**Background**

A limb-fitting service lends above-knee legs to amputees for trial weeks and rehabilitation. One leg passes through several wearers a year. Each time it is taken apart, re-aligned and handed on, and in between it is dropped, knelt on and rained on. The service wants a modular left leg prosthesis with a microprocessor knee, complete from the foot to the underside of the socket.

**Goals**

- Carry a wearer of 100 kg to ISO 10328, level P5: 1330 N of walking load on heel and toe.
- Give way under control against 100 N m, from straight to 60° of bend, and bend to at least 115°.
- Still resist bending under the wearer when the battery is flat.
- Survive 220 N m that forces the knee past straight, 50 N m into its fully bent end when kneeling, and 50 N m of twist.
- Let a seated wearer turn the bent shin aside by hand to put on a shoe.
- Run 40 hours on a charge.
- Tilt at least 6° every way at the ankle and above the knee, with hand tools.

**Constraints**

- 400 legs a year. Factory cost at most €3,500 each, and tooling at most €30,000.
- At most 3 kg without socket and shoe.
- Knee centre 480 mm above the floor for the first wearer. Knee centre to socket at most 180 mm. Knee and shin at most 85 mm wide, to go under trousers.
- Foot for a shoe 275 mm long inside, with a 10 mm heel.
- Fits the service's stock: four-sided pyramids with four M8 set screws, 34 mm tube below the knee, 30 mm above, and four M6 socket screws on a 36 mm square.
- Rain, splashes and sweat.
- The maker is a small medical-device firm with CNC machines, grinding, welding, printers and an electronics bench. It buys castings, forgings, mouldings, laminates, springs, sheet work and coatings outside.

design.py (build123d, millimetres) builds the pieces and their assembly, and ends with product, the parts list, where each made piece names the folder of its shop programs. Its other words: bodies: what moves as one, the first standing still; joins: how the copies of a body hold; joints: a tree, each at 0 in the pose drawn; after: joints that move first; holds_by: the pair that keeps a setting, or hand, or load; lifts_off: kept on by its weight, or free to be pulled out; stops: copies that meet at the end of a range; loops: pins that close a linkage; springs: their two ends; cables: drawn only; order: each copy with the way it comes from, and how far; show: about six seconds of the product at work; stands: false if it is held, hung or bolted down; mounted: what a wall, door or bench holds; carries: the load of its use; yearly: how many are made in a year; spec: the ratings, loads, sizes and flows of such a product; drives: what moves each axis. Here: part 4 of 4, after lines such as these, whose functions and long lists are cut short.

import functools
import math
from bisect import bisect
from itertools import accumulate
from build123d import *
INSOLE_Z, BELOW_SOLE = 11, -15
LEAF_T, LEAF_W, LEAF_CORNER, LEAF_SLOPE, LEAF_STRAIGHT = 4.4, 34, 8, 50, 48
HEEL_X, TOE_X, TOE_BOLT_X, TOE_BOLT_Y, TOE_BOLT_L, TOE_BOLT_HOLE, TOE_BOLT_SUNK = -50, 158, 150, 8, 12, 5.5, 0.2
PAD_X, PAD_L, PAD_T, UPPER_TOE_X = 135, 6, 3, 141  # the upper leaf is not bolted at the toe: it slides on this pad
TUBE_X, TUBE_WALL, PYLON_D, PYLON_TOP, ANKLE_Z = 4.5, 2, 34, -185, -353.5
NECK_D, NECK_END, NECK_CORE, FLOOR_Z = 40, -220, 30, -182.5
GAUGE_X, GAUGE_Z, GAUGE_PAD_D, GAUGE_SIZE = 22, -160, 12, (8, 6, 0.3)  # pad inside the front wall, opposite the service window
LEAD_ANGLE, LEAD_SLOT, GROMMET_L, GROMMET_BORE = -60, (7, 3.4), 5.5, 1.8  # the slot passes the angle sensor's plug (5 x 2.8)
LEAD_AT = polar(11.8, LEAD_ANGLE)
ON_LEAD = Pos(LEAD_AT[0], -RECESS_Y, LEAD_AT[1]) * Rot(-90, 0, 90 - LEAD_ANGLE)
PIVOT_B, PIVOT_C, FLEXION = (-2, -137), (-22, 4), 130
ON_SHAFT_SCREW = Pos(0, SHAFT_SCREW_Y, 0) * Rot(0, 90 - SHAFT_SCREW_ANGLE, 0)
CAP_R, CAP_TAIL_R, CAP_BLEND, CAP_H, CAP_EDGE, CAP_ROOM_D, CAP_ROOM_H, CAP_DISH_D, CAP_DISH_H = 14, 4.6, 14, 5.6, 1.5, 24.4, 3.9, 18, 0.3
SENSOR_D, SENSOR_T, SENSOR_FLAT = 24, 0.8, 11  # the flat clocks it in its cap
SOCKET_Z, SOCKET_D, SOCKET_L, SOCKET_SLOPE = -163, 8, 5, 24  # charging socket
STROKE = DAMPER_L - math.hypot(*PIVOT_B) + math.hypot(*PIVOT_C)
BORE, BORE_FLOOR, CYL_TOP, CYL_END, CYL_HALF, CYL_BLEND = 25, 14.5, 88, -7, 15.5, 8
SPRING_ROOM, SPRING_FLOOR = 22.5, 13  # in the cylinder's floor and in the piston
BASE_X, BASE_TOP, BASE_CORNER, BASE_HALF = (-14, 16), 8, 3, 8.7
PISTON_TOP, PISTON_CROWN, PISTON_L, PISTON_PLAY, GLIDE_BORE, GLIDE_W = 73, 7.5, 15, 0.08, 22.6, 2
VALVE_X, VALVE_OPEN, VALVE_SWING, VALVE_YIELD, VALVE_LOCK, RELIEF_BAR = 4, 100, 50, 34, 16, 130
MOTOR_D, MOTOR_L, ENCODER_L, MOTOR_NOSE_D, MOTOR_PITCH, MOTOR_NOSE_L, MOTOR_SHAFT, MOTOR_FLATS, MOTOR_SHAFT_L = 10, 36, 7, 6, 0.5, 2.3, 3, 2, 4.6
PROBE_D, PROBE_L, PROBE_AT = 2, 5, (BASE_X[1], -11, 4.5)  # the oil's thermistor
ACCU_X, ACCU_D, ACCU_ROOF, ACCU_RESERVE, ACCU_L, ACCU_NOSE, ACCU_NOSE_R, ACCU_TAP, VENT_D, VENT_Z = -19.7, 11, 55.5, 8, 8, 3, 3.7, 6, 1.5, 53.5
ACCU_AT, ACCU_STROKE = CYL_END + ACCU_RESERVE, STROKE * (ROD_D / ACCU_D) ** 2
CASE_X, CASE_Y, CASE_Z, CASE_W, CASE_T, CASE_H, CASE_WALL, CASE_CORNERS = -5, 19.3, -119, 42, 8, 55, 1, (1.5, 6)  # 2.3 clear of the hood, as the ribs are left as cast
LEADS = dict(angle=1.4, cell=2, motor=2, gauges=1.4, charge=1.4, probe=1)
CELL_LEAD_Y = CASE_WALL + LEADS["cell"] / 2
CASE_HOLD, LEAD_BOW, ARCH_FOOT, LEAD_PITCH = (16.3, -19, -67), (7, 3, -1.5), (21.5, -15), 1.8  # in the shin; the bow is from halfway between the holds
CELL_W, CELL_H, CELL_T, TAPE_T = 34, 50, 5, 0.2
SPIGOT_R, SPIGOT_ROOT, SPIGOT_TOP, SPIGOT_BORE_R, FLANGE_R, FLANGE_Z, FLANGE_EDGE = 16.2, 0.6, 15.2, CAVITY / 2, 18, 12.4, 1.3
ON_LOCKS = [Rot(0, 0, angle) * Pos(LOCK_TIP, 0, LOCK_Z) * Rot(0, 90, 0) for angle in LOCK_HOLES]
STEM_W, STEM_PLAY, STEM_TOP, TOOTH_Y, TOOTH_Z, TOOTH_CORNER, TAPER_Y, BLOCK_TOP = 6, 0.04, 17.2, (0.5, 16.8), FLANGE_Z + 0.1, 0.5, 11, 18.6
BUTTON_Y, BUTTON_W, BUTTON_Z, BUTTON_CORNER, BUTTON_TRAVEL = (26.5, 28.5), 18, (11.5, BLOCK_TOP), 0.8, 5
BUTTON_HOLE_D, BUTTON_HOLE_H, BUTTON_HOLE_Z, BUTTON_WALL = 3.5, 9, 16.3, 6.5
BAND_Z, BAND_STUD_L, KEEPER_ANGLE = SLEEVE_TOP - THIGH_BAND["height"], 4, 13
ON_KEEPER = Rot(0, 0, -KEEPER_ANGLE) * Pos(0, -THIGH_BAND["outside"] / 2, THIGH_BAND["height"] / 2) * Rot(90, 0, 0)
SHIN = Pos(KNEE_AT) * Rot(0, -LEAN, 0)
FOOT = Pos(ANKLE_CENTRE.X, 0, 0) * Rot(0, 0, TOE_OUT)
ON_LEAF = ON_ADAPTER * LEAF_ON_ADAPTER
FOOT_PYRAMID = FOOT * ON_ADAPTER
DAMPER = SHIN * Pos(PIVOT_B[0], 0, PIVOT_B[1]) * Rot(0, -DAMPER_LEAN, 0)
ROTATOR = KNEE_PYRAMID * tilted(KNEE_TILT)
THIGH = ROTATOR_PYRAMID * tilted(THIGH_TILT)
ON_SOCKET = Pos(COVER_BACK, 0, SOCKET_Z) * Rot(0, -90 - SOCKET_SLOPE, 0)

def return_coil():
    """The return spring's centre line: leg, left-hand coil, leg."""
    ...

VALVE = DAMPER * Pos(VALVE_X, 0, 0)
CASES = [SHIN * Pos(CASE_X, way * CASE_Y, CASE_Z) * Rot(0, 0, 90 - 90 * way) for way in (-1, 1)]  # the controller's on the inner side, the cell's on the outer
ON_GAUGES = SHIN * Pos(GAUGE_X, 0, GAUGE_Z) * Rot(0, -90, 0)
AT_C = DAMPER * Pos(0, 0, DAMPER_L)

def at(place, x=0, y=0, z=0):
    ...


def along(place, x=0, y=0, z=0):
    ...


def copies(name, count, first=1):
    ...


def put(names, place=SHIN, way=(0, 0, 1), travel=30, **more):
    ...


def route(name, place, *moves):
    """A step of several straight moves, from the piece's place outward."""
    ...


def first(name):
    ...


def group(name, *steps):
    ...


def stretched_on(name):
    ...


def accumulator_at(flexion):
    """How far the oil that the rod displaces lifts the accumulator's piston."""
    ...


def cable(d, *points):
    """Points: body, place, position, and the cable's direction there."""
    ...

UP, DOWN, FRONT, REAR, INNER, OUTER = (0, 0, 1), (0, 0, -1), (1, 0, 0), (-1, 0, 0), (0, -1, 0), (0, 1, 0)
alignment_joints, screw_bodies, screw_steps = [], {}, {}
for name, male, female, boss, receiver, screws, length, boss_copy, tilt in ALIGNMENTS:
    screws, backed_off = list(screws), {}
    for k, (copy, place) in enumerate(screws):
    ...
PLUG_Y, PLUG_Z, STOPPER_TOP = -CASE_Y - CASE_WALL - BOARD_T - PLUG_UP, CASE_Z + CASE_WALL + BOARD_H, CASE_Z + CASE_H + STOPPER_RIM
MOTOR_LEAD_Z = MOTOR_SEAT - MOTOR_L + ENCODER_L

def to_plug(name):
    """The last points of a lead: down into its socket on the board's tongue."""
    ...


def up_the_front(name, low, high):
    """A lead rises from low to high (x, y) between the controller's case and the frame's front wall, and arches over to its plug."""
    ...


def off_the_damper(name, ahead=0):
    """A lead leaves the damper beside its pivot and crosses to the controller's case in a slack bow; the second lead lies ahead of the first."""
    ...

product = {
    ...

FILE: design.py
    "joins": [
        # The glued shell is changed like a one-piece shell, by stretching it off the leaves; it is put on before its heel cap
        ["Sole insert-1", "Foot shell-1", "glue"], ["Heel cap-1", "Foot shell-1", "glue"], ["Heel wedge-1", "Lower leaf-1", "glue"],
        ["Pylon-1", "Ankle receiver-1", "glue"], ["Strain gauges-1", "Shin frame-1", "glue"], ["Thigh tube-1", "Top receiver-1", "glue"],
        ["Toe pad-1", "Lower leaf-1", "glue"], ["Stud pin-1", "Foot adapter-1", "press"], ["Stud pin-2", "Knee head-1", "press"],
        ["Pylon band-1", "Shin frame-1", "clamp"], ["Thigh band-1", "Clamp adapter-1", "clamp"],
        ["Charging socket-1", "Rear cover-1", "glue"], ["Angle board-1", "Axis cap-1", "glue"], ["Magnet-1", "Knee shaft-1", "glue"],
        ["Cell tape-1", "Case-2", "glue"], ["Cell-1", "Cell tape-1", "glue"], ["Main board-1", "Case-1", "glue"], ["Reserve capacitor-1", "Main board-1", "glue"], ["Lead grommet-1", "Shin frame-1", "glue"], ["Oil thermistor-1", "Cylinder-1", "glue"],
        *([tape, c, "glue"] for tape, case in zip(copies("Case tape", 2), copies("Case", 2)) for c in (case, "Shin frame-1")),
        *([membrane, case, "glue"] for membrane, case in zip(copies("Vent membrane", 2), copies("Case", 2))),
        ["Board stopper-1", "Case-1", "press"], ["Cell stopper-1", "Case-2", "press"],
        ["Relief valve-1", "Valve sleeve-1", "press"], ["Valve pin-1", "Valve hub-1", "press"], ["Valve pin-2", "Motor plate-1", "press"],
        ["Eye bush-1", "Rod eye-1", "press"], ["Rod guide-1", "Gland-1", "press"], ["Wiper-1", "Gland-1", "press"],
        *([c, "Shin frame-1", "press"] for c in copies("Needle bearing", 2)), *([c, "Knee head-1", "press"] for c in copies("Thrust washer", 2)),
        *([c, "Bumper-1", "press"] for c in copies("Stop roller", 2)),
        *([cap, pin, "press"] for cap, pin in zip(copies("Pivot cap", 2), copies("Trunnion", 2))),
        *([c, "Cylinder-1", "press"] for c in (*copies("Trunnion bush", 2), *copies("Check valve", 2), *copies("Valve pin", 2, 3))),
        # Thread locker on what rocks or shakes; in the piston it also seals the thread
        ["Piston rod-1", "Piston-1", "glue"], ["Piston rod-1", "Rod eye-1", "glue"], ["Gland-1", "Cylinder-1", "glue"], ["Rod pin screw-1", "Rod pin-1", "glue"],
        ["Shaft screw-1", "Knee head-1", "glue"], ["Band keeper-1", "Clamp adapter-1", "glue"], ["Hub screw-1", "Valve hub-1", "glue"], ["Valve motor-1", "Motor plate-1", "glue"],
        ["Lock screw-1", "Rotator cap-1", "glue"], ["Pyramid-1", "Foot adapter-1", "glue"], ["Pyramid-2", "Knee head-1", "glue"], *([c, "Cylinder-1", "glue"] for c in copies("Plate screw", 4)),
        *([c, into, "glue"] for name, into in (("Trunnion", "Shin frame-1"), ("Foot bolt", "Foot adapter-1")) for c in copies(name, 2)),
        *([*pair, "glue"] for pair in zip(copies("Toe bolt", 2), copies("Toe nut", 2))),
        *([c, "Cylinder-1", "crimp"] for c in copies("Cross plug", 2)),
    ],

    "joints": [
        {"name": "knee", "type": "hinge", "on": "head", "moves": "shin", "at": at(SHIN), "axis": along(SHIN, *OUTER), "range": [0, FLEXION], "holds_by": "load"},
        {"name": "damper", "type": "hinge", "on": "shin", "moves": "cylinder", "at": at(DAMPER), "axis": along(SHIN, *OUTER)},
        {"name": "piston", "type": "slide", "on": "cylinder", "moves": "rod", "at": at(DAMPER, z=PISTON_TOP), "axis": along(DAMPER, *DOWN), "range": [0, round(STROKE + 0.1, 1)]},
        {"name": "valve", "type": "hinge", "on": "cylinder", "moves": "spool", "at": at(VALVE), "axis": along(DAMPER, *DOWN), "range": [0, VALVE_OPEN]},
        {"name": "accumulator", "type": "slide", "on": "cylinder", "moves": "accumulator", "at": at(DAMPER, ACCU_X, 0, ACCU_AT), "axis": along(DAMPER, *UP), "range": [-ACCU_RESERVE, round(ACCU_STROKE, 1)], "holds_by": "load"},
        {"name": "rotation", "type": "hinge", "on": "rotator", "moves": "rotator cap", "at": at(ROTATOR, z=FLANGE_Z), "axis": along(ROTATOR, *UP), "after": {"button": BUTTON_TRAVEL},
         "holds_by": ["Release button-1", "Rotator base-1"]},
        {"name": "button", "type": "slide", "on": "rotator cap", "moves": "button", "at": at(ROTATOR, 0, -TAPER_Y, BUTTON_HOLE_Z), "axis": along(ROTATOR, *OUTER), "range": [0, BUTTON_TRAVEL]},
        # Each band's screw, at 7 N m, holds its tube against 100 N m; eased, it lets the tube turn and pull out. Easing it is no joint here
        {"name": "toe-out", "type": "hinge", "on": "shin", "moves": "pylon", "at": at(SHIN, TUBE_X, 0, NECK_END), "axis": along(SHIN, *UP), "lifts_off": True, "holds_by": ["Shin frame-1", "Pylon-1"]},
        {"name": "thigh twist", "type": "hinge", "on": "thigh", "moves": "thigh tube", "at": at(THIGH, z=BAND_Z), "axis": along(THIGH, *UP), "lifts_off": True, "holds_by": ["Clamp adapter-1", "Thigh tube-1"]},
        *alignment_joints,
    ],
    "loops": [{"between": ["rod", "head"], "at": at(AT_C), "axis": along(SHIN, *OUTER)}],
    "stops": [
        {"joint": "knee", "at": 0, "between": ["Knee head-1", "Bumper-1"]}, {"joint": "knee", "at": FLEXION, "between": ["Knee head-1", "Bumper-1"]},
        *({"joint": "valve", "at": angle, "between": ["Valve pin-1", "Valve cover-1"]} for angle in (0, VALVE_OPEN)),
        {"joint": "accumulator", "at": -ACCU_RESERVE, "between": ["Accumulator piston-1", "Valve cover-1"]},
        {"joint": "button", "at": 0, "between": ["Release button-1", "Rotator base-1"]}, {"joint": "button", "at": BUTTON_TRAVEL, "between": ["Release button-1", "Rotator cap-1"]},
    ],
    "springs": [
        {"copy": "Extension spring-1", "from": ["cylinder", at(DAMPER, z=SPRING_FLOOR)], "to": ["rod", at(DAMPER, z=PISTON_TOP - PISTON_CROWN)]},
        {"copy": "Accumulator spring-1", "from": ["cylinder", at(DAMPER, ACCU_X, 0, ACCU_ROOF)], "to": ["accumulator", at(DAMPER, ACCU_X, 0, ACCU_AT + ACCU_L)]},
        {"copy": "Return spring-1", "from": ["cylinder", at(VALVE, *return_coil() @ 0)], "to": ["spool", at(VALVE, *return_coil() @ 1)]},
        {"copy": "Button spring-1", "from": ["rotator cap", at(ROTATOR, 0, BUTTON_WALL, BUTTON_HOLE_Z)], "to": ["button", at(ROTATOR, 0, -TOOTH_Y[0] - BUTTON_HOLE_H, BUTTON_HOLE_Z)]},
    ],
    "drives": [{"joint": "valve", "by": ["Valve motor-1", "Valve motor shaft-1"], "rated": 0.045, "peak": 0.08, "speed": 800, "brake": False}],
    # Rails: VBAT, 3.0 to 4.2 V from the cell through a 1.1 A resettable fuse, 0.6 A peak and 5 mA over a day; +3V3 from the board's regulator, 20 mA (40 peak); +5V from the charging socket, 0.2 A.
    # Valve motor: DRV8837 bridge on VBAT with a current shunt, six-wire lead with its encoder, which is zeroed on the stop whenever the spring has shut the valve.
    # Reserve capacitor: soldered and stuck to the board, charged from VBAT through 100 ohm, and feeding VBAT through an ideal diode. The regulator works down to 2 V.
    # When VBAT falls to 3.0 V the controller drives the valve to stance resistance; it doesn't open the valve before the capacitor holds 3.0 V.
    # Knee angle: Hall encoder on +3V3, four-wire lead. Shin load: full bridge into the board's amplifier, four-wire lead; the processor's DAC nulls it with the leg unloaded. Charging socket: two-wire lead.
    # Cell: three-wire lead with its thermistor. Oil thermistor: two wires into the motor's plug; the sounder warns when oil or cell is hot. The knee is set and put to sleep by Bluetooth.
    # Each lead is plugged in once its part is in place. The plugs, and the dabs of silicone that hold the leads to frame and cylinder, are not drawn
    # The damper is the brake; there is no stop button, and without current the return spring puts the valve at stance resistance.
    "cables": [
        cable(LEADS["cell"], ("shin", CASES[1], (0, CELL_LEAD_Y, CASE_WALL + CELL_H), UP), ("shin", SHIN, (CASE_X, CASE_Y + CELL_LEAD_Y, STOPPER_TOP), UP), ("shin", SHIN, (12, 23, -44), (1, 0, 0.3)),
              ("shin", SHIN, (33, 0, -40), INNER), ("shin", SHIN, (8, -26, -41), (-1, 0, -0.1)), *to_plug("cell")),
        cable(LEADS["motor"], ("cylinder", VALVE, (0, -MOTOR_D / 2, MOTOR_LEAD_Z), INNER), ("cylinder", VALVE, (0, -11, MOTOR_LEAD_Z + 6), UP),
              ("cylinder", DAMPER, (15, -12.5, -27), (0.5, 0, 1)), ("cylinder", DAMPER, (17.5, -13.5, -9), (0.1, 0, 1)), ("cylinder", DAMPER, (17.5, -13.5, BASE_TOP), UP), *off_the_damper("motor")),
        cable(LEADS["probe"], ("cylinder", DAMPER, PROBE_AT, FRONT), ("cylinder", DAMPER, (20, -10, 9), UP), *off_the_damper("probe", LEAD_PITCH)),
        cable(LEADS["angle"], ("shin", SHIN * ON_LEAD, (0, 0, SENSOR_T - CAP_ROOM_H), UP), ("shin", SHIN * ON_LEAD, (0, 0, GROMMET_L), UP),
              ("shin", SHIN, (LEAD_AT[0], -21.2, -15), DOWN), ("shin", SHIN, (-2, -23, -34), (-0.8, 0, -1)), *to_plug("angle")),
        cable(LEADS["gauges"], ("shin", ON_GAUGES, (GAUGE_SIZE[0] / 2, 0, GAUGE_SIZE[2]), (0, 0, 1)), ("shin", SHIN, (18.5, -4.5, -156), INNER), ("shin", SHIN, (18.5, -15.5, -148), (0.1, -0.5, 1)),
              *up_the_front("gauges", (20, -18.5), (26.5, -13.5))),
        cable(LEADS["charge"], ("shin", SHIN * ON_SOCKET, (0, 0, -SOCKET_L), DOWN), ("shin", SHIN, (-16, -7, -159), (0.3, -1, 0)), ("shin", SHIN, (-2, -17.5, -158), FRONT),
              ("shin", SHIN, (16, -18.2, -144), (0.3, -0.2, 1)), *up_the_front("charge", (20.2, -20.8), (25.5, -16))),
    ],
    "order": [
        first("Foot shell-1"), put("Sole insert-1", FOOT, DOWN),
        group("keel", first("Foot adapter-1"), put("Pyramid-1", FOOT_PYRAMID), put("Stud pin-1", FOOT_PYRAMID, OUTER, 45), group("lower leaf", first("Lower leaf-1"), put("Toe pad-1", FOOT)),
              *(put(c, FOOT * ON_LEAF, DOWN, 40) for c in ("Upper leaf-1", "Leaf spacer-1", "@lower leaf", "Clamp plate-1", copies("Foot bolt", 2))),
              *(put(c, FOOT, DOWN, 40) for c in ("Heel wedge-1", "Sole leaf-1", copies("Toe bolt", 2))), put(copies("Toe nut", 2), FOOT)),
        put("@keel", FOOT, (-1, 0, 0.12), 240, turn={"at": at(FOOT, TOE_X, 0, INSOLE_Z), "axis": along(FOOT, *OUTER), "angle": 6}),
        route("Heel cap-1", FOOT, (-7, 0, 27), (-70, 0, 0)),
        group("pylon", first("Ankle receiver-1"), put("Pylon ring-1", travel=45), put("Pylon-1", travel=45)),
        put("@pylon"), *screw_steps["ankle"],
        group("damper", first("Cylinder-1"), put("Trunnion bush-1", DAMPER, INNER), put("Trunnion bush-2", DAMPER, OUTER),
              put(copies("Cross plug", 2), DAMPER, FRONT), put("Oil thermistor-1", DAMPER, FRONT), put(copies("Check valve", 2), DAMPER, DOWN), put(copies("Valve pin", 2, 3), DAMPER, DOWN),
              put("Accumulator spring-1", DAMPER, DOWN, 75), group("accumulator", first("Accumulator piston-1"), stretched_on("Accumulator seal-1")), put("@accumulator", DAMPER, DOWN, 40),
              group("sleeve", first("Valve sleeve-1"), put("Relief valve-1", DAMPER), stretched_on("Lower sleeve seal-1"), stretched_on("Upper sleeve seal-1")), put("@sleeve", DAMPER, DOWN, 50),
              group("spool", first("Valve spool-1"), put("Spool washer-1", DAMPER, DOWN), stretched_on("Spool seal-1")), put("@spool", DAMPER, DOWN, 40),
              group("valve cover", first("Valve cover-1"), put("Cover seal-1", DAMPER)), put("@valve cover", DAMPER, DOWN),
              group("hub", first("Valve hub-1"), put("Valve pin-1", DAMPER)), put("@hub", DAMPER, DOWN), put("Hub screw-1", DAMPER, FRONT), put("Return spring-1", DAMPER, DOWN),
              # The motor plate is turned to wind the spring before its screws go in
              group("valve drive", first("Motor plate-1"), put("Valve pin-2", DAMPER), put(["Valve motor-1", "Valve motor shaft-1"], DAMPER, DOWN)),
              put("@valve drive", DAMPER, DOWN), put(copies("Plate screw", 4), DAMPER, DOWN, 60), put("Extension spring-1", DAMPER, UP, 85),
              group("piston", first("Piston-1"), stretched_on("Piston seal-1"), stretched_on("Glide ring-1"), put("Piston rod-1", DAMPER)), put("@piston", DAMPER, UP, 40),
              group("gland", first("Gland-1"), put("Rod guide-1", DAMPER, DOWN), stretched_on("Rod seal-1"), stretched_on("Gland seal-1"), put("Wiper-1", DAMPER)), put("@gland", DAMPER, UP, 70),
              put("Fill seal-1", DAMPER), put("Fill screw-1", DAMPER),
              group("eye", first("Rod eye-1"), put("Eye bush-1", DAMPER, INNER)), put("@eye", DAMPER),
              put("Hood-1", DAMPER, REAR, 50), put("Hood screw-1", DAMPER, UP, 40),
              group("head", first("Knee head-1"), put("Pyramid-2"), put("Stud pin-2", way=OUTER, travel=45), put("Thrust washer-1", way=INNER), put("Thrust washer-2", way=OUTER),
                    group("stop", first("Bumper-1"), put("Stop roller-1", way=INNER), put("Stop roller-2", way=OUTER)), put("@stop", way=INNER, travel=50)),
              put("@head", travel=70), put("Rod pin-1", way=INNER, travel=55), put("Rod pin screw-1", way=OUTER, travel=40)),
        group("controller", first("Case-1"), group("board", first("Main board-1"), put("Reserve capacitor-1", way=INNER), put("Board stopper-1", way=INNER)), put("@board", travel=60), put(["Case tape-1", "Vent membrane-1"], way=INNER)),
        group("battery", first("Case-2"), group("cell", first("Cell-1"), put("Cell tape-1", way=OUTER)), put("@cell", travel=60), put("Cell stopper-1"), put(["Case tape-2", "Vent membrane-2"], way=OUTER)),
        group("knee", first("Shin frame-1"), put("Needle bearing-1", way=INNER), put("Needle bearing-2", way=OUTER), put("Strain gauges-1", way=REAR, travel=70),
              # The leads of gauges, charging socket and cell are laid along the wall and plugged in while the frame is empty
              group("rear cover", first("Rear cover-1"), put("Charging socket-1", SHIN * ON_SOCKET)), put("@rear cover", way=REAR), put(copies("Cover screw", 2), way=REAR),
              route("@controller", SHIN, (0, 9, 0), (0, 0, 150)), route("@battery", SHIN, (0, -9, 0), (0, 0, 150)), put("@damper", DAMPER, UP, 230, turn={"at": at(DAMPER), "axis": along(SHIN, *OUTER), "angle": -0.7}),
              put("Trunnion-1", way=INNER), put("Trunnion-2", way=OUTER), put("Pivot cap-1", way=INNER), put("Pivot cap-2", way=OUTER),
              # The damper's leads, held on its barrel since the bench, are plugged in from the open back; with the knee straight their bow is set and they are dabbed to the case
              group("shaft", first("Knee shaft-1"), put("Magnet-1", way=INNER)), put("@shaft", way=INNER, travel=80), put("Shaft screw-1", SHIN * ON_SHAFT_SCREW, UP, 45),
              put("Stop pin-1", way=INNER, travel=80),
              put("Lead grommet-1", way=INNER), group("angle sensor", first("Axis cap-1"), put("Angle board-1", way=OUTER)), put("@angle sensor", way=INNER), put("Axis cap-2", way=OUTER),
              put("Axis cap screw-1", way=INNER), put("Axis cap screw-2", way=OUTER),
              put("Pylon band-1", way=DOWN)),
        put("@knee", travel=60), put("Band screw-1", way=OUTER),
        group("rotation adapter", first("Rotator base-1"), put("Rotator ring-1", ROTATOR, OUTER), put("Rotator ring-2", ROTATOR, INNER),
              group("cap", first("Rotator cap-1"), group("button", first("Release button-1"), put("Button spring-1", ROTATOR, OUTER)), put("@button", ROTATOR, INNER, 35)),
              put("@cap", ROTATOR), put("Lock screw-1", ROTATOR * ON_LOCKS[0])),
        put("@rotation adapter", ROTATOR), *screw_steps["knee alignment"],
        group("clamp adapter", first("Clamp adapter-1"), put("Thigh band-1", THIGH), put("Band keeper-1", THIGH * ON_KEEPER)), put("@clamp adapter", THIGH), *screw_steps["thigh alignment"],
        group("thigh tube", first("Thigh tube-1"), put("Top receiver-1", THIGH)), put("@thigh tube", THIGH, UP, 40), put("Band screw-2", THIGH, OUTER),
        put("Socket plate-1", THIGH), *screw_steps["socket alignment"],
    ],
    "show": [
        {"move": {"valve": VALVE_OPEN}, "seconds": 0.3},
        {"move": {"knee": 60, "accumulator": accumulator_at(60)}, "seconds": 0.6},
        {"move": {"valve": VALVE_SWING}, "seconds": 0.1},
        {"move": {"knee": 10, "accumulator": accumulator_at(10)}, "seconds": 0.4},
        {"move": {"knee": 0, "accumulator": 0, "valve": 0}, "seconds": 0.3},
        {"move": {"knee": 30, "accumulator": accumulator_at(30)}, "seconds": 0.5},
        {"move": {"valve": VALVE_LOCK}, "seconds": 0.3},
        {"move": {"valve": VALVE_YIELD}, "seconds": 0.1},
        {"move": {"knee": 120, "accumulator": accumulator_at(120)}, "seconds": 1},
        {"move": {"knee": 0, "accumulator": 0, "valve": 0}, "seconds": 0.9},
        {"move": {"button": BUTTON_TRAVEL}, "seconds": 0.3},
        {"move": {"rotation": 180}, "seconds": 0.7},
        {"move": {"rotation": 0}, "seconds": 0.7},
        {"move": {"button": 0}, "seconds": 0.3},
    ],
    # It hangs from the wearer's socket; the floor pushes on the sole with the walking load of a 100 kg wearer (ISO 10328, P5)
    "stands": False,
    "mounted": ["Socket plate-1"],
    "carries": [{"on": ["Sole leaf-1"], "newtons": 1330, "way": [0, 0, 1]}],
    "spec": {
        "grams": 2400, "volts": 3.7, "run_hours": 40,
        "loads": [{"joint": "knee", "newton_metres": 100}, {"in": "Cylinder-1", "bar": RELIEF_BAR},
                  *({"on": "Sole leaf-1", "newtons": 1330, "way": [0, 0, 1], "at": at(FOOT, x, 0, INSOLE_Z)} for x in (HEEL_X + LEAF_CORNER, PAD_X))],
        "flows": [{"of": "oil", "bar": RELIEF_BAR, "in": at(DAMPER, -3, 0, BORE_FLOOR + 10), "out": at(DAMPER, ACCU_X, 0, CYL_END + 2), "open": {"valve": VALVE_OPEN}, "shut": {"valve": VALVE_LOCK}, "bore": 2}],
    },
}
